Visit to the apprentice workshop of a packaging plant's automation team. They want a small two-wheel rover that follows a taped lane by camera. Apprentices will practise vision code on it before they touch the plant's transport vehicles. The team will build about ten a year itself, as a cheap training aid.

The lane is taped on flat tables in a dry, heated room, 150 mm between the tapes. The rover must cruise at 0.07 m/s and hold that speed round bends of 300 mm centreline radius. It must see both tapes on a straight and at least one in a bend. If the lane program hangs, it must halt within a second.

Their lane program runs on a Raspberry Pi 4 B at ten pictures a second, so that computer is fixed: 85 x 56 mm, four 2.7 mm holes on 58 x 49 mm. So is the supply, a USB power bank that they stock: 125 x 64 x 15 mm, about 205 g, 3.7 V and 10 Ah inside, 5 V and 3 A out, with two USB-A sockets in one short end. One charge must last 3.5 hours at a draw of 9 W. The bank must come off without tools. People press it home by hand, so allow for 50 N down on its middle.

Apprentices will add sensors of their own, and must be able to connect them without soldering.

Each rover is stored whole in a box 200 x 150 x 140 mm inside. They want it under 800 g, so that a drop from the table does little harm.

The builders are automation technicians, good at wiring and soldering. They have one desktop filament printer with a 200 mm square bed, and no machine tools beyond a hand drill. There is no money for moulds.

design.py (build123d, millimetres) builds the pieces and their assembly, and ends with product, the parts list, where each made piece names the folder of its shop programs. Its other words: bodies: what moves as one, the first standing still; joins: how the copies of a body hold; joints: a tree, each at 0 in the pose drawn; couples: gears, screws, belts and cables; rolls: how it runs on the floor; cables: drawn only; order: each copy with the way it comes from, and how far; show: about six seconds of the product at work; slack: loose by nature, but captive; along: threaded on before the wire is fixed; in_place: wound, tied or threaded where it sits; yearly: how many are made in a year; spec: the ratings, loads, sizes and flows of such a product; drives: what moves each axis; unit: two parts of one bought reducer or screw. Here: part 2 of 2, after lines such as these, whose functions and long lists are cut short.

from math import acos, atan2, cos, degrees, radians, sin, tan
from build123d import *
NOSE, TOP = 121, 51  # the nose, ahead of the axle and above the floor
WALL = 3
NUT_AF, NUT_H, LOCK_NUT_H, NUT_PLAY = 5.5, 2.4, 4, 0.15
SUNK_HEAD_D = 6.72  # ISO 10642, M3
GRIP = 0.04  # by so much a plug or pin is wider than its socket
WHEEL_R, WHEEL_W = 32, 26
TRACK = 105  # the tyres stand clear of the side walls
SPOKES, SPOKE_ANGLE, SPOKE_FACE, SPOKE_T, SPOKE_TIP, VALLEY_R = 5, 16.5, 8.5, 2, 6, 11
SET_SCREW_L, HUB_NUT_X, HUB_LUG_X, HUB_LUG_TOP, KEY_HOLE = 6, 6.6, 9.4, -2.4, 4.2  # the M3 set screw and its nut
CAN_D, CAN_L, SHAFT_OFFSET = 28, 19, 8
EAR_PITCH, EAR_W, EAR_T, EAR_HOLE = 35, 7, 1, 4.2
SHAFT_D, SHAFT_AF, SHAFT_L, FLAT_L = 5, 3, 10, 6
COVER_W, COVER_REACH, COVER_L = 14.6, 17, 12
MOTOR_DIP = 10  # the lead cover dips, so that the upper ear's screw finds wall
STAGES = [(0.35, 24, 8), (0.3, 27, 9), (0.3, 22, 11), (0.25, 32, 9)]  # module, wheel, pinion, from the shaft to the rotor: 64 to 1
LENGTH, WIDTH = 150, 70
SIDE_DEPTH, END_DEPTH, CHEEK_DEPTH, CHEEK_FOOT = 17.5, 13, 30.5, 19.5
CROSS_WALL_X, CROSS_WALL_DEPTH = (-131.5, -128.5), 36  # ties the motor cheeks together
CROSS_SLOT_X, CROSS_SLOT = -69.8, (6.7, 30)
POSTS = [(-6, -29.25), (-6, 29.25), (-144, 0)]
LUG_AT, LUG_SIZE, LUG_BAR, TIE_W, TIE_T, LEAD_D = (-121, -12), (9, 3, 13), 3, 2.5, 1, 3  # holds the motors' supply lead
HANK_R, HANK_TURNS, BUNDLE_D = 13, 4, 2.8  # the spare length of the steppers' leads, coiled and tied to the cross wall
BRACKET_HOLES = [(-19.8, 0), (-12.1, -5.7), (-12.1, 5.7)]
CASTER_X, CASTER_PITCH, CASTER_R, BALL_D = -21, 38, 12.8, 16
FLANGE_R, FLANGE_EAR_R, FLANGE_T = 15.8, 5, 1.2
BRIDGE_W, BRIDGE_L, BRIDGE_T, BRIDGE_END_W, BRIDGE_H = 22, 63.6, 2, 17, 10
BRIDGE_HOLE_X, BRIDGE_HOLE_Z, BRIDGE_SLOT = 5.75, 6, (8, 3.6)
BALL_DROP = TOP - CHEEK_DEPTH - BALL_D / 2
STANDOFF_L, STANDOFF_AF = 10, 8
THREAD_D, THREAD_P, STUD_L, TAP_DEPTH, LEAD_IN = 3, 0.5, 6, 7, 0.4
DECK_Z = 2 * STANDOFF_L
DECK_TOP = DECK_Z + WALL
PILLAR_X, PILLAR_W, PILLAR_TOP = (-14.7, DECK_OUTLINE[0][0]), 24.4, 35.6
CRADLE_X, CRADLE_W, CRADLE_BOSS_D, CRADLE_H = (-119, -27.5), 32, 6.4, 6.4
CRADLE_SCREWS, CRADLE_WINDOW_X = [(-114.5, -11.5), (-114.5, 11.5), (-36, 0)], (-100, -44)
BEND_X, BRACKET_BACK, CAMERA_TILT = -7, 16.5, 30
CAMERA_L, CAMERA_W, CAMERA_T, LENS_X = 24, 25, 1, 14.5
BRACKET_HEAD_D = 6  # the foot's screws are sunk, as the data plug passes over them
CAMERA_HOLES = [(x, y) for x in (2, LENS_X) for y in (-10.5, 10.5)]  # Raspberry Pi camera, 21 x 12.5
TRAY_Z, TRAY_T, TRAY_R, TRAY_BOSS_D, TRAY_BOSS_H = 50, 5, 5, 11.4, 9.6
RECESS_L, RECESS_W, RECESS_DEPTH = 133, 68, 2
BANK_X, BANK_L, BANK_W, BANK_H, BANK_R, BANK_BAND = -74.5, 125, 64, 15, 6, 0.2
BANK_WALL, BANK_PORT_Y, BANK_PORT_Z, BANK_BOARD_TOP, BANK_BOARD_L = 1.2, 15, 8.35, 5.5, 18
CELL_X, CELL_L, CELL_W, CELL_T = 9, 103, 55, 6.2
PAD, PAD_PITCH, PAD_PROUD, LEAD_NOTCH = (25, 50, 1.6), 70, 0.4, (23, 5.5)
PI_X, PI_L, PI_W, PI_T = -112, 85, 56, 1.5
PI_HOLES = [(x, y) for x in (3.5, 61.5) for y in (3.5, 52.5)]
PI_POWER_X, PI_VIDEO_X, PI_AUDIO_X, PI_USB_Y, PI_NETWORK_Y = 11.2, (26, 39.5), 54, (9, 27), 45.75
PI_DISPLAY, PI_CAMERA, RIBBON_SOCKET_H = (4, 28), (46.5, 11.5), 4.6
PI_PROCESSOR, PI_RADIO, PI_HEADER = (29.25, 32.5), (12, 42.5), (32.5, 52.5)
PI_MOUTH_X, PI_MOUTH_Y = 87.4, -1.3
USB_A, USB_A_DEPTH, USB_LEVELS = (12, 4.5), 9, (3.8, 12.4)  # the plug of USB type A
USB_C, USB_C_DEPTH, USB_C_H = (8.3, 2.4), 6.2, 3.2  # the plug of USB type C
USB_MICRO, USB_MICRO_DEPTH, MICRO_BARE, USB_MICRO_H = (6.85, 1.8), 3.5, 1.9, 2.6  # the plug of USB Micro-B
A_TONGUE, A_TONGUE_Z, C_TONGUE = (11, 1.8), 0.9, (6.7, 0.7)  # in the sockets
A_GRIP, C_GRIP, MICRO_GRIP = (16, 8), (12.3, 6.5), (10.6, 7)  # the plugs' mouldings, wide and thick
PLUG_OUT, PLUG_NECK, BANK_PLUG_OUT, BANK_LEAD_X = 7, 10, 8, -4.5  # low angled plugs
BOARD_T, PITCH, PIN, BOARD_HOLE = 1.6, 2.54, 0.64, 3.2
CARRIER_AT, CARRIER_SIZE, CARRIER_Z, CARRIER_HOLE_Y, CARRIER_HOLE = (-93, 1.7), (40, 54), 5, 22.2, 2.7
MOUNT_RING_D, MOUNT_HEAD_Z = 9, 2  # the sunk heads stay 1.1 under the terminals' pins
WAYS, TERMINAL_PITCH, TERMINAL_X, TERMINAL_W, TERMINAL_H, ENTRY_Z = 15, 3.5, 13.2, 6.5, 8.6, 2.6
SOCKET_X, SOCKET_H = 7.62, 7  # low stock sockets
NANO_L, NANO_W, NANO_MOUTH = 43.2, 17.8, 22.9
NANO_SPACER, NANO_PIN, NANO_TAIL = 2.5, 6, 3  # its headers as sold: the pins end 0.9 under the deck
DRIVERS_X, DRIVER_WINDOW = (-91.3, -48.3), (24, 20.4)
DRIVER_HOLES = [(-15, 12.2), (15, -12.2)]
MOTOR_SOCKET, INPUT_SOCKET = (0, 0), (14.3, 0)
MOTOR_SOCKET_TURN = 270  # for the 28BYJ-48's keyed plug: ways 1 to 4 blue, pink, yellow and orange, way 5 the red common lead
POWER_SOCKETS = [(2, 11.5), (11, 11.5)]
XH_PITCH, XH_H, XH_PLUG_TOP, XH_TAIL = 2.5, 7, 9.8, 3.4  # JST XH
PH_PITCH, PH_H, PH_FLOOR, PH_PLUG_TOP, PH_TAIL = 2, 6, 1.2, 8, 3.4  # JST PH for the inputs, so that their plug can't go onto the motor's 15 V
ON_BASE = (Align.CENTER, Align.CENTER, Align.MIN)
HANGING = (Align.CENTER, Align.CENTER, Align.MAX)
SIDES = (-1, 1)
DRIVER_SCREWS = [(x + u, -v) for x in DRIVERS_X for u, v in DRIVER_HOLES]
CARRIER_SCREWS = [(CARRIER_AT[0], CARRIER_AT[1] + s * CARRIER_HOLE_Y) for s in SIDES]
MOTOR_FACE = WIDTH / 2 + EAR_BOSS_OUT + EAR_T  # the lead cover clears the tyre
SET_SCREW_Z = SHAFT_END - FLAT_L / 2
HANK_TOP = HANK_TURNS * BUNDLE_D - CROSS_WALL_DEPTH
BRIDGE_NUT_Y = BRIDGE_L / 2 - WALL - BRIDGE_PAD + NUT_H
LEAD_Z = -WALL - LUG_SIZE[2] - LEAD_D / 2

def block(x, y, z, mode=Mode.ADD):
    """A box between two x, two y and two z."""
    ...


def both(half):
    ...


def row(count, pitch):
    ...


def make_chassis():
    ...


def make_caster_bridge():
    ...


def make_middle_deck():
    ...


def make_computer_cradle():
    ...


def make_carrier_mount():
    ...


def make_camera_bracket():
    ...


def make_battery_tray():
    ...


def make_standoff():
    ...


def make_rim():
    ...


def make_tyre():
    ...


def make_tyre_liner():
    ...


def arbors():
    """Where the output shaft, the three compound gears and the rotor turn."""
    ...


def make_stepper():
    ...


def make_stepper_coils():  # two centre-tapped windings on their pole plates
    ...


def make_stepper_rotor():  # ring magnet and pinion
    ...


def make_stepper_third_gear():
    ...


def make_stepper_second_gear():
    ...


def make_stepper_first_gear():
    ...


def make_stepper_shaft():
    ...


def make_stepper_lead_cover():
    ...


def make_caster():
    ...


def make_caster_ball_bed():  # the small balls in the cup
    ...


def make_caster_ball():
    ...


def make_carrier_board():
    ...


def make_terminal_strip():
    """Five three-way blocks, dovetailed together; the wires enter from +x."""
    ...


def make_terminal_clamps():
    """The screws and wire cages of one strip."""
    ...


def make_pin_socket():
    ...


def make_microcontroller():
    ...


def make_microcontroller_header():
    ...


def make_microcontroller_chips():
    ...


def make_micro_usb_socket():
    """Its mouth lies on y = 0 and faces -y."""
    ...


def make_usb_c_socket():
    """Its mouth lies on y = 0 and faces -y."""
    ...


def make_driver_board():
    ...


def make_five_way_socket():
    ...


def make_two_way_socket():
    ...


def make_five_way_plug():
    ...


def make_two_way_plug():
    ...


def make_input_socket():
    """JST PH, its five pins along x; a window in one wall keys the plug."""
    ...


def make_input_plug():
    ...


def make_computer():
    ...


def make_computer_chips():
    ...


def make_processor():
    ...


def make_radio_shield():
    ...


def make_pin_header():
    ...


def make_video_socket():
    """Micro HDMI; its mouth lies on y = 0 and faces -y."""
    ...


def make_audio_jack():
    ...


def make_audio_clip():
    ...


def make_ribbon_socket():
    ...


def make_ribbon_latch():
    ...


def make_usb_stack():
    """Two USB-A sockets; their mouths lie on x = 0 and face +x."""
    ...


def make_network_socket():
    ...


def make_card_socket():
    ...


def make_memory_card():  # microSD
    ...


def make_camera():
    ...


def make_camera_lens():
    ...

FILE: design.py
def make_camera_chips():
    with BuildPart() as chips:
        block((4.5, 17.8), both(8), (CAMERA_T, CAMERA_T + 1.4))
    return chips.part


def make_camera_socket():
    with BuildPart() as socket:
        block((CAMERA_L - 5.5, CAMERA_L - 1.3), both(10), (CAMERA_T, CAMERA_T + 2.7))
        block((CAMERA_L - 1.3, CAMERA_L), both(10.7), (CAMERA_T, CAMERA_T + 2.8))
        block((CAMERA_L - 3, CAMERA_L), both(8), (CAMERA_T + 1.3, CAMERA_T + 1.6), Mode.SUBTRACT)
    return socket.part


def make_ribbon_end():
    with BuildPart() as end:
        block((CAMERA_L - 3, CAMERA_L + 6), both(8), (CAMERA_T + 1.3, CAMERA_T + 1.6))
    return end.part


# ---------------------------------------------------------------- power bank: its sockets face -x


def make_power_bank():
    with BuildPart() as case:
        with BuildSketch(Plane.YZ):
            with Locations((0, BANK_H / 2)):
                RectangleRounded(BANK_W, BANK_H, BANK_R)
        extrude(amount=BANK_L / 2, both=True)
        with Locations(*[(0, s * BANK_W / 2, BANK_H / 2) for s in SIDES]):
            Box(BANK_L, 2 * BANK_BAND, BANK_H - 2 * BANK_R, mode=Mode.SUBTRACT)  # the band between the rounded edges
        with BuildSketch(Plane.YZ):
            with Locations((0, BANK_H / 2)):
                RectangleRounded(BANK_W - 2 * BANK_WALL, BANK_H - 2 * BANK_WALL, BANK_R - BANK_WALL)
        extrude(amount=BANK_L / 2 - BANK_WALL, both=True, mode=Mode.SUBTRACT)
        with BuildSketch(Plane.YZ.offset(-BANK_L / 2)):
            with Locations(*[(s * BANK_PORT_Y, BANK_PORT_Z) for s in SIDES]):
                Rectangle(USB_A[0] + 1.2, USB_A[1] + 1.2)
            with Locations((0, BANK_BOARD_TOP + USB_C_H / 2)):
                SlotOverall(9.2, USB_C_H + 0.2)
        extrude(amount=BANK_WALL, mode=Mode.SUBTRACT)
        # ribs that hold the board, and a wall between it and the cells
        rear = -BANK_L / 2 + BANK_WALL
        for s in SIDES:
            for z in ((BANK_WALL, BANK_BOARD_TOP - 1), (BANK_BOARD_TOP, BANK_H - BANK_WALL)):
                block((rear, rear + BANK_BOARD_L), (s * 24, s * 25), z)
        block((rear + BANK_BOARD_L, CELL_X - CELL_L / 2), both(25), (BANK_WALL, BANK_H - 4))
    return case.part


def make_bank_cells():  # two pouches, one on the other
    with BuildPart() as cells:
        with BuildSketch(Plane.YZ):
            with Locations((0, BANK_WALL + CELL_T / 2), (0, BANK_H - BANK_WALL - CELL_T / 2)):
                RectangleRounded(CELL_W, CELL_T, 2.5)
        extrude(amount=CELL_L / 2, both=True)
    return cells.part


def make_bank_board():
    rear, top = BANK_WALL - BANK_L / 2, BANK_BOARD_TOP
    with BuildPart() as board:
        block((rear, rear + BANK_BOARD_L), both(28), (top - 1, top))
        block((rear + 9, rear + 16), both(3.5), (top, top + 4))
    return board.part


def make_bank_socket():  # USB-A
    with BuildPart() as socket:
        Box(14, USB_A[0] + 1.2, USB_A[1] + 1.2, align=(Align.MIN, Align.CENTER, Align.CENTER))
        Box(2 * USB_A_DEPTH, *USB_A, mode=Mode.SUBTRACT)
    return socket.part


def make_bank_pad():
    with BuildPart() as pad:
        Box(*PAD, align=HANGING)
    return pad.part


# ---------------------------------------------------------------- angled USB plugs: they go in along +x


def make_bank_plug():  # USB-A, its lead leaves downward
    with BuildPart() as plug:
        block((0, USB_A_DEPTH), *[both((size + GRIP) / 2) for size in USB_A])
        with Locations((-BANK_PLUG_OUT / 2, 0, -0.8)):
            Box(BANK_PLUG_OUT, 15, 8)
        fillet(plug.edges().group_by(Axis.X)[0], 1.5)
        with Locations((BANK_LEAD_X, 0)):
            Cylinder(2.2, PLUG_NECK, align=HANGING)
    return plug.part


def side_plug(shell, width, thickness):
    """A moulded grip behind the shell, whose lead leaves along +y."""
    with BuildPart() as plug:
        block((-PLUG_OUT, 0), both(width / 2), both(thickness / 2))
        fillet(plug.edges().filter_by(Axis.Y), 1.5)
        with Locations((-PLUG_OUT / 2, 0)):
            Cylinder(2.2, PLUG_NECK, rotation=(-90, 0, 0), align=ON_BASE)
        add(shell)
    return plug.part


def make_data_plug():  # USB-A
    with BuildPart() as shell:
        block((0, USB_A_DEPTH), *[both((size + GRIP) / 2) for size in USB_A])
        with Locations((USB_A_DEPTH / 2, 0, -A_TONGUE_Z)):
            Box(USB_A_DEPTH, *[size + 0.2 for size in A_TONGUE], mode=Mode.SUBTRACT)
    return side_plug(shell.part, *A_GRIP)


def make_usb_c_plug():
    with BuildPart() as shell:
        with BuildSketch(Plane.YZ):
            SlotOverall(*[size + GRIP for size in USB_C])
            Rectangle(*[size + 0.2 for size in C_TONGUE], mode=Mode.SUBTRACT)
        extrude(amount=USB_C_DEPTH)
    return side_plug(shell.part, *C_GRIP)


def make_micro_usb_plug():
    with BuildPart() as shell:
        block((0, USB_MICRO_DEPTH + MICRO_BARE), *[both((size + GRIP) / 2) for size in USB_MICRO])
    return side_plug(shell.part, *MICRO_GRIP)


# ---------------------------------------------------------------- fasteners


def screw(d, length, head_d, head_h, point, socket_af=None):
    """A domed head with a hexagon socket or a cross recess; point is the tip's (radius, length)."""
    with BuildPart() as part:
        with BuildSketch(Plane.XZ):
            with BuildLine():
                rim, crown = (head_d / 2, head_h * (0.15 if socket_af else 0.5)), (head_d / 4, head_h)
                Polyline(crown, (0, head_h), (0, -length), (point[0], -length), (d / 2, point[1] - length), (d / 2, 0), (head_d / 2, 0), rim)
                RadiusArc(rim, crown, -head_d / 2)
            make_face()
        revolve(axis=Axis.Z)
        with BuildSketch(Plane.XY.offset(head_h)):
            if socket_af:
                RegularPolygon(socket_af / 2, 6, major_radius=False)
            else:
                Rectangle(d, d / 4)
                Rectangle(d / 4, d)
        extrude(amount=-0.6 * head_h, mode=Mode.SUBTRACT)
    return part.part


def button_screw(length):
    return screw(3, length, 5.7, 1.65, (1.15, 0.35), 2)


def nut(d, af, height):
    with BuildPart() as part:
        with BuildSketch():
            RegularPolygon(af / 2, 6, major_radius=False)
            Circle(d / 2, mode=Mode.SUBTRACT)
        extrude(amount=height)
    return part.part


def make_screw_m3x12():
    return button_screw(12)


def make_caster_screw():
    return button_screw(8)


def sunk_screw(length, head_d, point, socket_af=None):
    """A countersunk screw, 3 across; point is the tip's (radius, length)."""
    with BuildPart() as part:
        with BuildSketch(Plane.XZ):
            Polygon((0, 0), (0, -length), (point[0], -length), (1.5, point[1] - length), (1.5, 1.5 - head_d / 2), (head_d / 2, 0), align=None)
        revolve(axis=Axis.Z)
        with BuildSketch():
            if socket_af:
                RegularPolygon(socket_af / 2, 6, major_radius=False)
            else:
                Rectangle(3, 0.75)
                Rectangle(0.75, 3)
        extrude(amount=-1.1, mode=Mode.SUBTRACT)
    return part.part


def make_mount_screw():
    return sunk_screw(14, SUNK_HEAD_D, (1.2, 0.3), 2)


def make_bracket_screw():
    return sunk_screw(12, BRACKET_HEAD_D, (0.1, 3.6))


def make_set_screw():
    with BuildPart() as part:
        Cylinder(1.5, SET_SCREW_L, align=HANGING)
        chamfer(part.edges().sort_by(Axis.Z)[0], 0.35)
        with BuildSketch():
            RegularPolygon(0.75, 6, major_radius=False)
        extrude(amount=-2, mode=Mode.SUBTRACT)
    return part.part


def make_tray_screw():
    return button_screw(18)


def make_camera_screw():
    return screw(2, 6, 4, 1.6, (0.75, 0.25))


def make_tapping_screw():
    return screw(2.9, 9.5, 5.5, 2.4, (0.3, 2.3))


def make_board_screw():
    return screw(2.2, 6.5, 4.2, 1.8, (0.2, 1.75))


def make_nut():
    return nut(3, NUT_AF, NUT_H)


def make_lock_nut():
    with BuildPart() as part:
        add(make_nut())
        with Locations((0, 0, NUT_H)):
            Cone(2.6, 2.2, LOCK_NUT_H - NUT_H, align=ON_BASE)
        Hole(1.5, LOCK_NUT_H)
    return part.part


def make_camera_nut():
    return nut(2, 4, 1.6)


def make_cable_tie():
    """Round the lug's bar and the lead under it; z = 0 on the lead's axis."""
    r, top = LEAD_D / 2, LEAD_D / 2 + LUG_BAR
    with BuildPart() as tie:
        with BuildSketch(Plane.YZ):
            for grow, mode in ((TIE_T, Mode.ADD), (0, Mode.SUBTRACT)):
                Rectangle(2 * (r + grow), top + grow, align=(Align.CENTER, Align.MIN), mode=mode)
                Circle(r + grow, mode=mode)
        extrude(amount=TIE_W / 2, both=True)
        block(both(2.2), (-r - 4, -r - 0.5), (0, top))
    return tie.part


def make_hank_tie():
    """Round the coiled leads and the foot of the cross wall; the origin lies on the wall's lower rear edge."""
    thick, high = WALL + BUNDLE_D, HANK_TURNS * BUNDLE_D
    with BuildPart() as tie:
        block((-TIE_T, thick + TIE_T), both(TIE_W / 2), (-TIE_T, high + TIE_T))
        fillet(tie.edges().filter_by(Axis.Y), TIE_T)
        block((0, thick), both(TIE_W), (0, high), Mode.SUBTRACT)
        block((-4, -0.5), both(2.2), (2, 6.5))
    return tie.part


# ---------------------------------------------------------------- where things stand; the right side comes first


def at(x=0, y=0, z=0):
    return Pos(NOSE + x, y, TOP + z)


def gear_train(motor, shaft_turn):
    """The places of third, second and first gear and of the rotor, each turned into mesh with the one before."""
    centres, turn, places = arbors(), shaft_turn, []
    for (_, wheel, pinion), a, b in zip(STAGES, centres, centres[1:]):
        heading = degrees(atan2(b.Y - a.Y, b.X - a.X))
        turn = heading + 180 + 180 / pinion - (turn - heading) * wheel / pinion
        places.append(motor * Pos(b) * Rot(0, 0, turn))
    return places


FLIP = Rot(180, 0, 0)
OUTWARD = {s: Rot(-90 * s, 0, 0) for s in SIDES}
MOTORS = [Pos(0, s * MOTOR_FACE, WHEEL_R) * OUTWARD[s] * Rot(0, 0, s * MOTOR_DIP) for s in SIDES]
SHAFTS = [Pos(0, s * MOTOR_FACE, WHEEL_R) * OUTWARD[s] * Rot(0, 0, -s * SPOKE_ANGLE) for s in SIDES]
TRAINS = [gear_train(motor, -s * (MOTOR_DIP + SPOKE_ANGLE)) for s, motor in zip(SIDES, MOTORS)]
RIMS = [shaft * Pos(0, 0, TRACK / 2 - MOTOR_FACE) for shaft in SHAFTS]
HUB_SCREWS = [rim * Pos(0, 0, SET_SCREW_Z) * Rot(0, 90, 0) for rim in RIMS]
TYRES = [Pos(0, s * TRACK / 2, WHEEL_R) * OUTWARD[-1] for s in SIDES]
BRIDGE = at(CASTER_X, 0, -CHEEK_DEPTH)
BRIDGE_BOLTS = [BRIDGE * Pos(x, 0, BRIDGE_HOLE_Z) * OUTWARD[s] for s in SIDES for x in both(BRIDGE_HOLE_X)]
DRIVERS = [at(x, 0, -WALL - NUT_H) * FLIP for x in DRIVERS_X]  # on nuts, which give their pins room
FIVE_WAY = [driver * Pos(*MOTOR_SOCKET, BOARD_T) * Rot(0, 0, MOTOR_SOCKET_TURN) for driver in DRIVERS]
INPUTS = [driver * Pos(*INPUT_SOCKET, BOARD_T) * Rot(0, 0, 90) for driver in DRIVERS]
TWO_WAY = [driver * Pos(*xy, BOARD_T) * Rot(0, 0, 180) for driver in DRIVERS for xy in POWER_SOCKETS]
CARRIER = at(*CARRIER_AT, CARRIER_Z + BOARD_T)
TERMINALS = [CARRIER * Rot(0, 0, turn) * Pos(TERMINAL_X, 0) for turn in (0, 180)]
NANO = CARRIER * Pos(0, 0, SOCKET_H + NANO_SPACER)
NANO_PORT = NANO * Pos(0, NANO_MOUTH, BOARD_T) * Rot(0, 0, 180)
PI = at(PI_X, -PI_W / 2, DECK_TOP + CRADLE_H + PI_T)
PI_PORT = PI * Pos(PI_POWER_X, PI_MOUTH_Y)
BRACKET = at(BEND_X, 0, PILLAR_TOP + WALL)
CAMERA = BRACKET * Rot(0, -CAMERA_TILT, 0)
BANK = at(BANK_X, 0, TRAY_Z + TRAY_T - RECESS_DEPTH + PAD_PROUD)
BANK_PORTS = [BANK * Pos(-BANK_L / 2, s * BANK_PORT_Y, BANK_PORT_Z) for s in SIDES]
C_PLUG = PI_PORT * Pos(0, 0, USB_C_H / 2) * Rot(0, 0, 90)
MICRO_PLUG = NANO_PORT * Pos(0, -MICRO_BARE, USB_MICRO_H / 2) * Rot(0, 0, 90)
DATA_PLUG = PI * Pos(PI_MOUTH_X, PI_USB_Y[1], USB_LEVELS[1]) * Rot(0, 180, 0)  # the upper middle socket: it draws out over the bracket's foot

if __name__ == "__main__":
    standoff, rim, tyre, liner = make_standoff(), make_rim(), make_tyre(), make_tyre_liner()
    stepper, shaft, lead_cover = make_stepper(), make_stepper_shaft(), make_stepper_lead_cover()
    strip, clamps, pin_socket, header = make_terminal_strip(), make_terminal_clamps(), make_pin_socket(), make_microcontroller_header()
    driver_board, usb_c_socket, mount_screw = make_driver_board(), make_usb_c_socket(), make_mount_screw()
    m3x12, tapping, board_screw, m3_nut, lock_nut = make_screw_m3x12(), make_tapping_screw(), make_board_screw(), make_nut(), make_lock_nut()
    assembly = Compound(children=[
        at() * make_chassis(),  # Chassis-1
        BRIDGE * make_caster_bridge(),  # Caster bridge-1
        at(z=DECK_Z) * make_middle_deck(),  # Middle deck-1
        at(z=DECK_TOP) * make_computer_cradle(),  # Computer cradle-1
        at() * make_carrier_mount(),  # Carrier mount-1
        BRACKET * make_camera_bracket(),  # Camera bracket-1
        at(z=TRAY_Z) * make_battery_tray(),  # Battery tray-1
        *[at(x, y, z) * standoff for z in (0, STANDOFF_L, DECK_TOP, DECK_TOP + STANDOFF_L) for x, y in POSTS],  # Standoff
        *[place * rim for place in RIMS],  # Rim
        *[place * tyre for place in TYRES],  # Tyre
        *[place * liner for place in TYRES],  # Tyre liner
        *[place * stepper for place in MOTORS],  # Stepper
        *[place * lead_cover for place in MOTORS],  # Stepper lead cover
        *[place * shaft for place in SHAFTS],  # Stepper shaft
        *[place * Pos(SHAFT_OFFSET, 0) * make_stepper_coils() for place in MOTORS],  # Stepper coils
        *[train[0] * make_stepper_third_gear() for train in TRAINS],  # Stepper third gear
        *[train[1] * make_stepper_second_gear() for train in TRAINS],  # Stepper second gear
        *[train[2] * make_stepper_first_gear() for train in TRAINS],  # Stepper first gear
        *[train[3] * make_stepper_rotor() for train in TRAINS],  # Stepper rotor
        BRIDGE * make_caster(),  # Caster-1
        BRIDGE * Pos(0, 0, -BALL_DROP) * make_caster_ball(),  # Caster ball-1
        BRIDGE * Pos(0, 0, -BALL_DROP) * make_caster_ball_bed(),  # Caster ball bed-1
        CARRIER * Pos(0, 0, -BOARD_T) * make_carrier_board(),  # Carrier board-1
        *[place * strip for place in TERMINALS],  # Terminal strip
        *[place * clamps for place in TERMINALS],  # Terminal clamps
        *[CARRIER * Pos(x, 0) * pin_socket for x in both(SOCKET_X)],  # Pin socket
        NANO * make_microcontroller(),  # Microcontroller-1
        *[CARRIER * Pos(x, 0, SOCKET_H) * header for x in both(SOCKET_X)],  # Microcontroller header
        NANO * Pos(0, 0, BOARD_T) * make_microcontroller_chips(),  # Microcontroller chips-1
        NANO_PORT * make_micro_usb_socket(),  # Microcontroller socket-1
        *[place * driver_board for place in DRIVERS],  # Driver board
        *[place * make_five_way_socket() for place in FIVE_WAY],  # Five-way socket
        *[place * make_five_way_plug() for place in FIVE_WAY],  # Five-way plug
        *[place * make_input_socket() for place in INPUTS],  # Input socket
        *[place * make_input_plug() for place in INPUTS],  # Input plug
        *[place * make_two_way_socket() for place in TWO_WAY],  # Two-way socket
        *[place * make_two_way_plug() for place in TWO_WAY[:3]],  # Two-way plug
        PI * make_computer(),  # Computer-1
        PI * make_computer_chips(),  # Computer chips-1
        PI * Pos(*PI_PROCESSOR) * make_processor(),  # Processor-1
        PI * Pos(*PI_RADIO) * make_radio_shield(),  # Radio shield-1
        PI * Pos(*PI_HEADER) * make_pin_header(),  # Pin header-1
        PI_PORT * usb_c_socket,  # Power socket-1
        *[PI * Pos(x, PI_MOUTH_Y) * make_video_socket() for x in PI_VIDEO_X],  # Video socket
        PI * Pos(PI_AUDIO_X, 0) * make_audio_jack(),  # Audio jack-1
        PI * Pos(PI_AUDIO_X, 0) * make_audio_clip(),  # Audio clip-1
        *[PI * Pos(*xy) * make_ribbon_socket() for xy in (PI_DISPLAY, PI_CAMERA)],  # Ribbon socket
        *[PI * Pos(*xy, RIBBON_SOCKET_H) * make_ribbon_latch() for xy in (PI_DISPLAY, PI_CAMERA)],  # Ribbon latch
        *[PI * Pos(PI_MOUTH_X, y) * make_usb_stack() for y in PI_USB_Y],  # USB stack
        PI * Pos(PI_MOUTH_X, PI_NETWORK_Y) * make_network_socket(),  # Network socket-1
        PI * Pos(0, PI_W / 2, -PI_T) * make_card_socket(),  # Card socket-1
        PI * Pos(0, PI_W / 2, -PI_T) * make_memory_card(),  # Memory card-1
        CAMERA * make_camera(),  # Camera-1
        CAMERA * make_camera_lens(),  # Camera lens-1
        CAMERA * make_camera_chips(),  # Camera chips-1
        CAMERA * make_camera_socket(),  # Camera socket-1
        CAMERA * make_ribbon_end(),  # Ribbon end-1
        BANK * make_power_bank(),  # Power bank-1
        BANK * Pos(CELL_X, 0) * make_bank_cells(),  # Bank cells-1
        BANK * make_bank_board(),  # Bank board-1
        *[place * make_bank_socket() for place in BANK_PORTS],  # Bank socket
        BANK * Pos(-BANK_L / 2, 0, BANK_BOARD_TOP) * Rot(0, 0, -90) * usb_c_socket,  # Bank charging socket-1
        *[BANK * Pos(x, 0) * make_bank_pad() for x in row(2, PAD_PITCH)],  # Bank pad
        *[place * make_bank_plug() for place in BANK_PORTS],  # Bank plug
        C_PLUG * make_usb_c_plug(),  # USB-C plug-1
        MICRO_PLUG * make_micro_usb_plug(),  # Micro-USB plug-1
        DATA_PLUG * make_data_plug(),  # Data plug-1
        at(*LUG_AT, LEAD_Z) * make_cable_tie(),  # Cable tie-1
        at(CROSS_WALL_X[0], 0, -CROSS_WALL_DEPTH) * make_hank_tie(),  # Hank tie-1
        *[place * Pos(0, 0, WIDTH / 2) * m3x12 for place in BRIDGE_BOLTS],  # Screw M3x12
        *[at(x, y) * m3x12 for x, y in DRIVER_SCREWS[2:]],  # Screw M3x12
        *[at(x, y, MOUNT_HEAD_Z) * mount_screw for x, y in DRIVER_SCREWS[:2]],  # Mount screw
        *[at(x, y, DECK_TOP + WALL) * mount_screw for x, y in CRADLE_SCREWS],  # Mount screw
        *[place * Pos(0, 0, SHAFT_AF / 2 + SET_SCREW_L) * make_set_screw() for place in HUB_SCREWS],  # Set screw
        *[BRIDGE * Pos(0, y, -FLANGE_T) * FLIP * make_caster_screw() for y in both(CASTER_PITCH / 2)],  # Caster screw
        *[at(x, y, TRAY_Z + TRAY_T) * make_tray_screw() for x, y in POSTS],  # Tray screw, nylon patch
        *[place * Pos(SHAFT_OFFSET, y) * tapping for place in MOTORS for y in both(EAR_PITCH / 2)],  # Tapping screw
        *[at(x, y, PILLAR_TOP + WALL) * make_bracket_screw() for x, y in BRACKET_HOLES],  # Bracket screw
        *[PI * Pos(*xy) * board_screw for xy in PI_HOLES],  # Board screw
        *[at(x, y, CARRIER_Z + BOARD_T) * board_screw for x, y in CARRIER_SCREWS],  # Board screw
        *[CAMERA * Pos(*xy, CAMERA_T) * make_camera_screw() for xy in CAMERA_HOLES],  # Camera screw
        *[CAMERA * Pos(*xy, -WALL) * FLIP * make_camera_nut() for xy in CAMERA_HOLES],  # Camera nut, thread lock
        *[place * Pos(0, 0, BRIDGE_NUT_Y) * FLIP * lock_nut for place in BRIDGE_BOLTS],  # Lock nut
        *[BRIDGE * Pos(0, y, BRIDGE_T) * lock_nut for y in both(CASTER_PITCH / 2)],  # Lock nut
        *[at(x, y, DECK_Z) * FLIP * lock_nut for x, y in CRADLE_SCREWS],  # Lock nut
        *[driver * Pos(*xy, BOARD_T) * lock_nut for driver in DRIVERS for xy in DRIVER_HOLES],  # Lock nut
        *[at(x, y, -WALL) * FLIP * m3_nut for x, y in POSTS + DRIVER_SCREWS],  # Nut, thread lock
        *[place * Pos(0, 0, HUB_NUT_X) * FLIP * m3_nut for place in HUB_SCREWS],  # Nut, thread lock
    ])

# ---------------------------------------------------------------- the product

UP, DOWN, AHEAD, BACK, LEFT, RIGHT = [0, 0, 1], [0, 0, -1], [1, 0, 0], [-1, 0, 0], [0, 1, 0], [0, -1, 0]
OFF_CAMERA = [-sin(radians(CAMERA_TILT)), 0, cos(radians(CAMERA_TILT))]
ALONG_SPOKE = [cos(radians(SPOKE_ANGLE)), 0, sin(radians(SPOKE_ANGLE))]
FRAME_GREY, BLACK, STEEL = "#c4c9e2 plastic", "black plastic", "stainless steel"
STEPPER = "28BYJ-48 stepper motor, 5 V, with 64:1 spur gearbox"
CASTER = "ball caster, 16 mm steel ball, holes 38 apart"
# The processor is bare. At 80 C it slows itself from 1.5 to 1 GHz; a frame then takes 0.09 s, and the 10 Hz loop still holds.
COMPUTER = "Raspberry Pi 4 Model B single-board computer, 5 V 6 W"
MICROCONTROLLER = "Arduino Nano Every with headers, 5 V"
CAMERA_MODULE = "wide-angle Raspberry Pi camera module (IMX219, 100 x 75 deg) with 15-way ribbon"
POWER_BANK = "USB power bank, lithium-polymer battery 3.7 V 10 Ah, with protection, thermistor and a 3 A boost board"
TERMINAL = "screw terminal strip, 15 ways at 3.5 mm"
TYRE = "hobby tyre 64 x 26 with sponge liner"


def copies(name, first, last=None):
    return [f"{name}-{k}" for k in range(first, (last or first) + 1)]


def printed(folder):
    return {"folder": folder, "material": "PETG", "finish": FRAME_GREY}


def bought(name, material, finish, grams):
    return {"bought": name, "material": material, "finish": finish, "grams": grams}


def step(names, way, travel):
    return {"put": names, "from": way, "travel": travel}


def opposite(way):
    return [-v for v in way]


def on(place, point, way):
    """A cable's point and heading, given in the coordinates of a placed piece."""
    spot = (place * Pos(*point)).position
    return ["frame", list(spot), list((place * Pos(Vector(point) + Vector(way))).position - spot)]


def via(point, way):
    return on(at(), point, Vector(way).normalized())


def cable(d, finish, *through):
    return {"d": d, "finish": finish, "through": list(through)}


def at_xh(plug, along=0, way=DOWN):
    return on(plug, (along, -0.5, XH_PLUG_TOP), way)


def frame_xy(point):
    return point[1][0] - NOSE, point[1][1]


def power_link(pin, colour):
    """One core from the rear driver's second power socket to the front driver's first."""
    along = row(2, XH_PITCH)[pin - 1]
    start, end = at_xh(TWO_WAY[1], along, UP), at_xh(TWO_WAY[2], along)
    lane, reach = (-12, -21.5) if pin == 1 else (-14.6, -22.5), 5.5
    return cable(1.2, colour + " plastic", start, via((frame_xy(start)[0] + reach, *lane), AHEAD), via((frame_xy(end)[0] - reach, *lane), AHEAD), end)


def motor_wire(side, pin, colour):
    """One of a stepper's five cores, uncut: from its lead cover, twice round the hank between the motors, to its driver."""
    start = on(MOTORS[side], (SHAFT_OFFSET + COVER_REACH - 1.4, row(5, 1.2)[pin - 1], -COVER_L), DOWN)
    end = at_xh(FIVE_WAY[side], row(5, XH_PITCH)[pin - 1])
    (x, y), sense, core = frame_xy(end), -SIDES[side], Vector(BUNDLE_D / 2 - 0.5, 0).rotate(Axis.Z, 72 * pin)
    centre = Vector(CROSS_WALL_X[1] + BUNDLE_D / 2 + HANK_R, 0, HANK_TOP - (0 if side else 2 * BUNDLE_D) + core.Y)
    spokes = [Vector(HANK_R + core.X, 0, -k * BUNDLE_D / 4).rotate(Axis.Z, 90 * sense * k) for k in range(8)]
    hank = [via(tuple(centre + spoke), (-sense * spoke.Y, sense * spoke.X, 0)) for spoke in spokes]
    if side:
        way = [via((-76, y + 4, -28), (1, -0.2, 0.1)), via((x - 6, y, -24), AHEAD)]
    else:
        way = [via((x - 5, y - 6, -36), (1, 0.5, 0.2)), via((x + 1, y, -26), UP)]
    return cable(1, colour + " plastic", start, *hank, *way, end)


def signal_wire(terminal, plug, pin, colour):
    """From the front terminal strip, down through the cross slot, to a driver's input plug."""
    y = row(WAYS, TERMINAL_PITCH)[terminal - 1]
    end = on(plug, (row(5, PH_PITCH)[pin - 1], -0.5, PH_PLUG_TOP), DOWN)
    end_x, end_y = frame_xy(end)
    slot_x, lane = CROSS_SLOT_X + 1, 0.85 * (y + CARRIER_AT[1])
    if end_x < slot_x:
        foot = [via((slot_x, end_y, -15), DOWN), via(((slot_x + end_x) / 2, end_y, -19.5), BACK)]
    else:
        lane = 10 + 0.6 * end_y
        foot = [via((slot_x, lane, -14), DOWN), via((slot_x + 7, lane, -20.5), AHEAD), via((-48, lane, -20.5), AHEAD), via((end_x - 3.5, end_y + 3, -21.5), (1, -0.9, 0))]
    return cable(1, colour + " plastic", on(TERMINALS[0], (TERMINAL_W / 2 - 1.5, y, ENTRY_Z), AHEAD), via((slot_x, lane, 2), DOWN), *foot, end)


COMPUTER_PARTS = ["Computer-1", "Computer chips-1", "Processor-1", "Radio shield-1", "Pin header-1", "Power socket-1", *copies("Video socket", 1, 2), "Audio jack-1", "Audio clip-1",
                  *copies("Ribbon socket", 1, 2), *copies("Ribbon latch", 1, 2), *copies("USB stack", 1, 2), "Network socket-1", "Card socket-1"]
BANK_PARTS = ["Power bank-1", "Bank cells-1", "Bank board-1", *copies("Bank socket", 1, 2), "Bank charging socket-1"]
DRIVEN = [(1, "right"), (2, "left")]
GEARS = ["third gear", "second gear", "first gear", "rotor"]
STEPPER_PARTS = ["Stepper", *[f"Stepper {part}" for part in ("lead cover", "coils", "shaft", *GEARS)]]
WIRE_COLOURS = ("blue", "#e88aa8", "yellow", "orange")

product = {
    "name": "Two-wheel lane-following rover",
    "yearly": 10,
    "pieces": {
        "Chassis": printed("chassis"),
        "Caster bridge": printed("caster_bridge"),
        "Middle deck": printed("middle_deck"),
        "Computer cradle": printed("computer_cradle"),
        "Carrier mount": printed("carrier_mount"),
        "Camera bracket": printed("camera_bracket"),
        "Battery tray": printed("battery_tray"),

        # The rim is printed, since the one sold with this tyre has a 5.4 x 3.6 bore, and no shim keeps that true on a 5 x 3 shaft.
        "Rim": {"folder": "rim", "material": "PETG", "finish": "#c8c400 plastic"},
        "Carrier board": {"folder": "carrier_board", "material": "FR4", "finish": "#0a14b4 plastic"},
        "Driver board": {"folder": "driver_board", "material": "FR4", "finish": "#3cc85a plastic"},
        "Standoff": {**bought("hexagon standoff M3 x 10, male-female, 8 across flats", "brass C360", "brass", 4.6), "threads": [
            {"male": True, "d": THREAD_D, "pitch": THREAD_P, "from": [0, 0, 0], "to": [0, 0, -STUD_L]},
            {"male": False, "d": THREAD_D, "pitch": THREAD_P, "from": [0, 0, STANDOFF_L], "to": [0, 0, STANDOFF_L - TAP_DEPTH]}]},
        "Tyre": bought(TYRE, "rubber NR", "black rubber", 20),
        "Tyre liner": bought(TYRE, "foam", "dark grey foam", 1),
        "Stepper": bought(STEPPER, "steel DC01", "zinc steel", 15),
        "Stepper coils": bought(STEPPER, "copper", "copper", 14),
        "Stepper rotor": bought(STEPPER, "ferrite", "dark grey plastic", 2.5),
        "Stepper first gear": bought(STEPPER, "acetal (POM)", "white plastic", 0.1),
        "Stepper second gear": bought(STEPPER, "acetal (POM)", "white plastic", 0.07),
        "Stepper third gear": bought(STEPPER, "acetal (POM)", "white plastic", 0.1),
        "Stepper lead cover": bought(STEPPER, "PA6", "#0a32b4 plastic", 0.7),
        "Stepper shaft": bought(STEPPER, "brass C360", "brass", 2),
        "Caster": bought(CASTER, "steel DC01", "steel", 22),
        "Caster ball bed": bought(CASTER, "bearing steel 100Cr6", "steel", 1),
        "Caster ball": bought(CASTER, "bearing steel 100Cr6", "steel", 17),
        "Terminal strip": bought(TERMINAL, "PA6", "#5fbe5f plastic", 7),
        "Terminal clamps": bought(TERMINAL, "brass C360", "nickel", 1.2),
        "Pin socket": bought("pin socket, 15 ways at 2.54 mm, 7 high, for 0.64 square pins (Preci-Dip 801)", "PA6", BLACK, 1),
        "Microcontroller": bought(MICROCONTROLLER, "FR4", "#0a3c8c paint", 3),
        "Microcontroller header": bought(MICROCONTROLLER, "PA6", BLACK, 1),
        "Microcontroller chips": bought(MICROCONTROLLER, "epoxy", BLACK, 0.5),
        "Microcontroller socket": bought(MICROCONTROLLER, "stainless steel 304", STEEL, 0.3),
        "Five-way socket": bought("JST B5B-XH-A socket, 3 A", "PA6", "white plastic", 0.5),
        "Five-way plug": bought("JST XHP-5 plug, 3 A", "PA6", "white plastic", 0.5),
        "Input socket": bought("JST B5B-PH-K-S socket, 2 A", "PA6", "white plastic", 0.3),
        "Input plug": bought("JST PHR-5 plug, 2 A", "PA6", "white plastic", 0.3),
        "Two-way socket": bought("JST B2B-XH-A socket, 3 A", "PA6", "white plastic", 0.3),
        "Two-way plug": bought("JST XHP-2 plug, 3 A", "PA6", "white plastic", 0.3),
        "Computer": bought(COMPUTER, "FR4", "#00b400 paint", 18),
        "Computer chips": bought(COMPUTER, "epoxy", "dark grey plastic", 1.5),
        "Processor": bought(COMPUTER, "copper", "nickel", 1.5),
        "Radio shield": bought(COMPUTER, "nickel silver", "nickel", 0.5),
        "Pin header": bought(COMPUTER, "PA6", BLACK, 2.5),
        "Power socket": bought(COMPUTER, "stainless steel 304", STEEL, 0.7),
        "Video socket": bought(COMPUTER, "stainless steel 304", STEEL, 0.4),
        "Audio jack": bought(COMPUTER, "PA6", BLACK, 0.8),
        "Audio clip": bought(COMPUTER, "stainless steel 304", STEEL, 0.1),
        "Ribbon socket": bought(COMPUTER, "PA6", "#7a5a10 plastic", 0.4),
        "Ribbon latch": bought(COMPUTER, "PA6", BLACK, 0.1),
        "USB stack": bought(COMPUTER, "stainless steel 304", STEEL, 5.5),
        "Network socket": bought(COMPUTER, "stainless steel 304", STEEL, 7),
        "Card socket": bought(COMPUTER, "stainless steel 304", STEEL, 0.4),
        "Memory card": bought("microSD card, 32 GB", "epoxy", BLACK, 0.3),
        "Camera": bought(CAMERA_MODULE, "FR4", "#3c9646 paint", 1.5),
        "Camera lens": bought(CAMERA_MODULE, "PC", BLACK, 0.7),
        "Camera chips": bought(CAMERA_MODULE, "epoxy", "dark grey plastic", 0.4),
        "Camera socket": bought(CAMERA_MODULE, "PA6", "#d2d0cc plastic", 0.4),
        "Ribbon end": bought(CAMERA_MODULE, "PET", "dark grey plastic", 0.1),
        "Power bank": bought(POWER_BANK, "ABS", "#505050 plastic", 27),
        "Bank cells": bought(POWER_BANK, "lithium-polymer pouch", "aluminium", 170),
        "Bank board": bought(POWER_BANK, "FR4", "green paint", 5),
        "Bank socket": bought(POWER_BANK, "stainless steel 304", STEEL, 1.5),
        "Bank charging socket": bought(POWER_BANK, "stainless steel 304", STEEL, 0.7),
        "Bank pad": bought("self-adhesive hook-and-loop pad 25 x 50, low profile", "PA6", BLACK, 1),
        "Bank plug": bought("USB-A plug, angled down, on its lead, 3 A", "PVC", BLACK, 4),
        "USB-C plug": bought("USB-C plug, angled, on its lead, 3 A", "PVC", BLACK, 2),
        "Micro-USB plug": bought("USB Micro-B plug, angled sideways, on its lead", "PVC", BLACK, 2),
        "Data plug": bought("USB-A plug, low profile, angled sideways, on its lead", "PVC", BLACK, 4),
        "Hank tie": bought("cable tie, 2.5 wide, 100 long", "PA6", BLACK, 0.2),
        "Cable tie": bought("cable tie, 2.5 wide", "PA6", BLACK, 0.1),
        "Screw M3x12": {"bought": "ISO7380 M3x12", "finish": "zinc steel"},
        "Mount screw": {"bought": "ISO10642 M3x14", "finish": "zinc steel"},
        "Caster screw": {"bought": "ISO7380 M3x8", "finish": "zinc steel"},
        "Tapping screw": {"bought": "TAPPING 2.9x9.5"},
        "Bracket screw": {"bought": "WOOD 3x12", "finish": "zinc steel"},
        "Set screw": {"bought": "ISO4026 M3x6"},
        "Board screw": {"bought": "TAPPING 2.2x6.5"},
        "Camera screw": {"bought": "ISO7045 M2x6"},
        "Lock nut": {"bought": "ISO10511 M3"},
        "Tray screw, nylon patch": {"bought": "ISO7380 M3x18", "finish": "zinc steel"},
        # The thread lock is a weak cyanoacrylate made for plastics, as anaerobic kinds crack PETG; the standoffs' studs get it too.
        "Camera nut, thread lock": {"bought": "ISO4032 M2"},
        "Nut, thread lock": {"bought": "ISO4032 M3"},
    },
    "bodies": {
        "frame": ["Chassis-1"],
        "right wheel": ["Rim-1", "Set screw-1", "Nut, thread lock-8", "Tyre-1", "Tyre liner-1", "Stepper shaft-1"],
        "left wheel": ["Rim-2", "Set screw-2", "Nut, thread lock-9", "Tyre-2", "Tyre liner-2", "Stepper shaft-2"],
        "caster ball": ["Caster ball-1"],
        **{f"{side} {gear}": [f"Stepper {gear}-{k}"] for k, side in DRIVEN for gear in GEARS},
    },
    "joins": [
        ["Cable tie-1", "Chassis-1", "tie"],
        ["Hank tie-1", "Chassis-1", "tie"],
        *[[f"Tyre-{k}", f"Rim-{k}", "snap"] for k in (1, 2)],  # the beads are stretched on, and the humps keep them apart
        # Each pad is a mated pair, stuck to the tray and to the bank; the bank peels off between them
        *[[pad, other, "glue"] for pad in copies("Bank pad", 1, 2) for other in ("Battery tray-1", "Power bank-1")],
        *[[name, "Carrier board-1", "solder"] for name in copies("Terminal strip", 1, 2) + copies("Pin socket", 1, 2)],
        *[[f"{kind} socket-{k}", f"Driver board-{k}", "solder"] for kind in ("Five-way", "Input") for k in (1, 2)],
        *[[f"Two-way socket-{k}", f"Driver board-{(k + 1) // 2}", "solder"] for k in (1, 2, 3, 4)],
        *[[name, "Computer-1", "solder"] for name in COMPUTER_PARTS[1:] if "latch" not in name],
        *[[name, "Bank board-1", "solder"] for name in BANK_PARTS if "socket" in name],
        # Plugs, pins, latches and the card are held by their sockets' springs, and come out by hand
        *[[f"Microcontroller header-{k}", f"Pin socket-{k}", "press"] for k in (1, 2)],
        *[[f"{kind} plug-{k}", f"{kind} socket-{k}", "press"] for kind in ("Five-way", "Input") for k in (1, 2)],
        *[[f"Two-way plug-{k}", f"Two-way socket-{k}", "press"] for k in (1, 2, 3)],
        *[[f"Bank plug-{k}", f"Bank socket-{k}", "press"] for k in (1, 2)],
        *[[f"Ribbon latch-{k}", f"Ribbon socket-{k}", "press"] for k in (1, 2)],
        ["USB-C plug-1", "Power socket-1", "press"],
        ["Micro-USB plug-1", "Microcontroller socket-1", "press"],
        ["Data plug-1", "USB stack-2", "press"],
        ["Memory card-1", "Card socket-1", "press"],
    ],
    "joints": [
        {"name": "right wheel", "type": "hinge", "on": "frame", "moves": "right wheel", "at": [0, -MOTOR_FACE, WHEEL_R], "axis": LEFT},
        {"name": "left wheel", "type": "hinge", "on": "frame", "moves": "left wheel", "at": [0, MOTOR_FACE, WHEEL_R], "axis": LEFT},
        # The ball rolls without end in every direction
        {"name": "caster", "type": "ball", "on": "frame", "moves": "caster ball", "at": [NOSE + CASTER_X, 0, BALL_D / 2], "axis": LEFT, "range": [-180, 180], "slack": True},
        *[{"name": f"{side} {gear}", "type": "hinge", "on": "frame", "moves": f"{side} {gear}", "at": list(place.position), "axis": LEFT}
          for k, side in DRIVEN for gear, place in zip(GEARS, TRAINS[k - 1])],
    ],
    "couples": [{"follows": f"{side} {gear}", "drive": f"{side} {joint}", "ratio": -wheel / pinion, "between": [f"Stepper {gear}-{k}", f"Stepper {mate}-{k}"], "unit": True}
                for k, side in DRIVEN for gear, joint, mate, (_, wheel, pinion) in zip(GEARS, ["wheel", *GEARS], ["shaft", *GEARS], STAGES)],
    # The motor is rated 0.034 N m at 0.1 A a winding, and on a plain 5 V its torque is gone by 88 deg/s. Each driver therefore feeds it like 14 V
    # behind 90 ohms a winding (an L/R drive): the current stays 0.1 A and the heat 1.1 W at most, and the torque curve is stretched 2.8 times, to 246 deg/s.
    # The torques below hold at low step rates. By that curve 0.019 N m are left at the cruise (125 deg/s, 0.07 m/s) and 0.015 at 150, for the outer wheel
    # in a bend; rolling and the ramp take 0.006, and the shaft's two bearings 0.002
    "drives": [{"joint": f"{side} wheel", "by": [f"Stepper-{k}", f"Stepper shaft-{k}"], "rated": 0.03, "peak": 0.034, "speed": 150, "brake": False} for k, side in DRIVEN],
    "rolls": {"along": AHEAD, "wheels": [["right wheel", "Tyre-1"], ["left wheel", "Tyre-2"], ["caster.turn", "Caster ball-1"]]},
    # Supply: the power bank, 5 V, 3 A in all, through two USB-A sockets. There is no stop button: unplugging the left lead cuts both drives,
    # and the microcontroller lets the windings go after 0.6 s without a command.
    # Logic rail, 5 V 1.2 A: right socket > computer's USB-C > its USB-A > microcontroller; the ribbon feeds and reads the camera.
    # Motor rail, 5 V 0.6 A: left socket > rear driver > front driver. Each has a 0.5 A resettable fuse, a step-up converter whose output falls
    # from 15 V at no load to 6.3 V at 0.2 A, and a ULN2003 (50 V, 0.5 A an output) that carries 0.1 A a winding.
    # Right stepper: rear driver, five-core lead; inputs from D2 to D5, with the common ground.
    # Left stepper: front driver, five-core lead; inputs from D6 to D9. There are no brakes, encoders or fans.
    # The computer's two leads are stock, 150 over their plugs, and the steppers keep their 230; the other wires are cut to length and crimped.
    "cables": [
        cable(LEAD_D, "black rubber", on(BANK_PORTS[0], (BANK_LEAD_X, 0, -PLUG_NECK), DOWN), via((-136, -5, 41), (0.35, 1, -0.1)), via((-135, 10, 41), LEFT),
              via((-125, 20, 41), AHEAD), via((-115, 10, 42), RIGHT), via((-118, -5, 42), (-0.45, -1, -0.1)), via((-122.5, -20.5, 36), (0, -1, -0.35)),
              on(C_PLUG, (-PLUG_OUT / 2, PLUG_NECK, 0), RIGHT)),
        cable(LEAD_D, "black rubber", on(BANK_PORTS[1], (BANK_LEAD_X, 0, -PLUG_NECK), DOWN), via((-142.5, 18, 20), DOWN), via((-141.5, 17.5, -5), DOWN),
              via((-143, 2, LEAD_Z), RIGHT), via((CROSS_WALL_X[0], LUG_AT[1], LEAD_Z), AHEAD), via((LUG_AT[0] + LUG_SIZE[0] / 2, LUG_AT[1], LEAD_Z), AHEAD),
              via((-108, LUG_AT[1], -22), (1, 0, -1.4)), via((-99, LUG_AT[1], -26.5), AHEAD), at_xh(TWO_WAY[0])),
        *[power_link(pin, colour) for pin, colour in ((1, "red"), (2, "black"))],
        cable(LEAD_D, "black rubber", on(DATA_PLUG, (-PLUG_OUT / 2, PLUG_NECK, 0), LEFT), via((-21, 32, 42), (0, 1, -0.1)), via((-28, 44, 29), (-0.5, 0, -1)),
              via((-48, 39, 13), (-1, -0.35, 0)), on(MICRO_PLUG, (-PLUG_OUT / 2, PLUG_NECK, 0), RIGHT)),
        *[motor_wire(side, pin, colour) for side in (0, 1) for pin, colour in enumerate((*WIRE_COLOURS, "red"), 1)],
        signal_wire(4, INPUTS[0], 5, "black"),
        *[signal_wire(5 + k, INPUTS[0], 4 - k, colour) for k, colour in enumerate(WIRE_COLOURS)],
        *[signal_wire(9 + k, INPUTS[1], 4 - k, colour) for k, colour in enumerate(WIRE_COLOURS)],
        # The ribbon is 16 wide, and steps sideways by two slanted folds
        cable(0.3, "dark grey plastic", on(CAMERA, (CAMERA_L + 6, 0, CAMERA_T + 1.45), AHEAD), on(CAMERA, (CAMERA_L + 7.5, 0, 4), UP), on(CAMERA, (CAMERA_L + 5, 0, 5.5), BACK),
              on(CAMERA, (12, 0, 4), BACK), via((-8, 0, 48.4), BACK), via((-24, -1, 48.6), (-1, -0.15, 0)), via((-41, -6, 47.6), (-1, -0.45, -0.1)),
              via((-57, -14.5, 44.5), (-1, -0.4, -0.25)), on(PI, (*PI_CAMERA, RIBBON_SOCKET_H), DOWN)),
    ],
    # Wires and ribbon are connected as their boards go in, before the deck and the tray cover them.
    "order": [
        {"put": ["Chassis-1"]},
        *[{"put": [f"Nut, thread lock-{k + 1}"], "path": [[0, 0, -NUT_H - 0.3], [-4, -y / 10, 0], [0, 0, -45]]} for k, (x, y) in enumerate(POSTS[:2])],
        step(["Nut, thread lock-3"], DOWN, 45),
        step(copies("Standoff", 1, 3), UP, 10),
        step(copies("Standoff", 4, 6), UP, 10),
        step([f"{part}-1" for part in STEPPER_PARTS], RIGHT, 25),
        step(copies("Tapping screw", 1, 2), RIGHT, 12),
        step([f"{part}-2" for part in STEPPER_PARTS], LEFT, 25),
        step(copies("Tapping screw", 3, 4), LEFT, 12),
        step(["Carrier mount-1"], UP, 25),
        step(copies("Mount screw", 1, 2) + copies("Screw M3x12", 5, 6), UP, 20),
        step(copies("Nut, thread lock", 4, 7), DOWN, 45),
        *[entry for k in (1, 2) for entry in (
            {"group": f"driver {k}", "steps": [{"put": [f"Driver board-{k}"]}, step([f"Five-way socket-{k}", f"Input socket-{k}", *copies("Two-way socket", 2 * k - 1, 2 * k)], DOWN, 10)]},
            step([f"@driver {k}"], DOWN, 45))],
        step(copies("Lock nut", 10, 13), DOWN, 40),
        step(copies("Five-way plug", 1, 2) + copies("Input plug", 1, 2) + copies("Two-way plug", 1, 3), DOWN, 35),
        {"group": "nose", "steps": [
            {"put": ["Caster bridge-1"]},
            step(["Caster-1", "Caster ball-1", "Caster ball bed-1"], DOWN, 10),
            step(copies("Caster screw", 1, 2), DOWN, 25),
            step(copies("Lock nut", 5, 6), UP, 12),
            *[{"put": copies("Lock nut", k, k + 1), "path": [[0, -s * (NUT_H + 0.3), 0], [0, 0, 12]]} for k, s in zip((1, 3), SIDES)]]},
        step(["@nose"], DOWN, 25),
        step(copies("Screw M3x12", 1, 2), RIGHT, 15),
        step(copies("Screw M3x12", 3, 4), LEFT, 15),
        {"group": "carrier", "steps": [{"put": ["Carrier board-1"]}, step(copies("Pin socket", 1, 2), UP, 10),
                                       *[step([f"Terminal strip-{k}", f"Terminal clamps-{k}"], UP, 12) for k in (1, 2)]]},
        step(["@carrier"], UP, 25),
        step(copies("Board screw", 5, 6), UP, 20),
        step(["Microcontroller-1", *copies("Microcontroller header", 1, 2), "Microcontroller chips-1", "Microcontroller socket-1"], UP, 15),
        step(["Micro-USB plug-1"], LEFT, 15),
        {"group": "deck", "steps": [
            {"put": ["Middle deck-1"]},
            step(["Computer cradle-1"], UP, 20),
            step(copies("Mount screw", 3, 5), UP, 18),
            step(copies("Lock nut", 7, 9), DOWN, 12),
            step(COMPUTER_PARTS, UP, 20),
            step(copies("Board screw", 1, 4), UP, 20),
            step(["Memory card-1"], BACK, 45),
            {"group": "eye", "steps": [
                {"put": ["Camera bracket-1"]},
                step(["Camera-1", "Camera lens-1", "Camera chips-1", "Camera socket-1", "Ribbon end-1"], OFF_CAMERA, 15),
                step(copies("Camera screw", 1, 4), OFF_CAMERA, 12),
                step(copies("Camera nut, thread lock", 1, 4), opposite(OFF_CAMERA), 10)]},
            step(["@eye"], UP, 15),
            step(copies("Bracket screw", 1, 3), UP, 20)]},
        step(["@deck"], UP, 20),
        {"put": ["Data plug-1"], "path": [[USB_A_DEPTH + 0.3, 0, 0], [0, 0, 25]]},
        step(copies("Standoff", 7, 9), UP, 30),
        step(copies("Standoff", 10, 12), UP, 20),
        step(["Battery tray-1"], UP, 20),
        step(copies("Tray screw, nylon patch", 1, 3), UP, 22),
        step(copies("Bank pad", 1, 2), UP, 10),
        step(BANK_PARTS, UP, 15),
        step(copies("Bank plug", 1, 2), BACK, 20),
        step(["USB-C plug-1"], RIGHT, 15),
        *[{"put": [tie], "in_place": "tied"} for tie in ("Cable tie-1", "Hank tie-1")],
        # Each rim slides on freely and is locked by its set screw; the tyre is stretched over it last.
        *[entry for k, way in ((1, RIGHT), (2, LEFT)) for entry in (
            {"group": f"hub {k}", "steps": [{"put": [f"Rim-{k}"]}, step([f"Nut, thread lock-{7 + k}"], opposite(way), 10)]},
            step([f"@hub {k}"], way, 15),
            step([f"Set screw-{k}"], ALONG_SPOKE, 25),
            step([f"Tyre-{k}", f"Tyre liner-{k}"], way, 30))],
    ],
    "show": [
        {"move": {"roll": 280}, "seconds": 4, "steady": True},
        {"move": {"roll": 280}, "seconds": 0.5},
        {"move": {"roll": 175}, "seconds": 1.5, "steady": True},
    ],
    "spec": {"size": [171, 131, 119], "grams": 700, "volts": 5, "watts": 9, "run_hours": 3.5,
             "loads": [{"on": "Power bank-1", "newtons": 50, "way": DOWN, "at": [NOSE + BANK_X, 0, BANK.position.Z + BANK_H]}]},  # a hand that presses the bank onto its pads
}
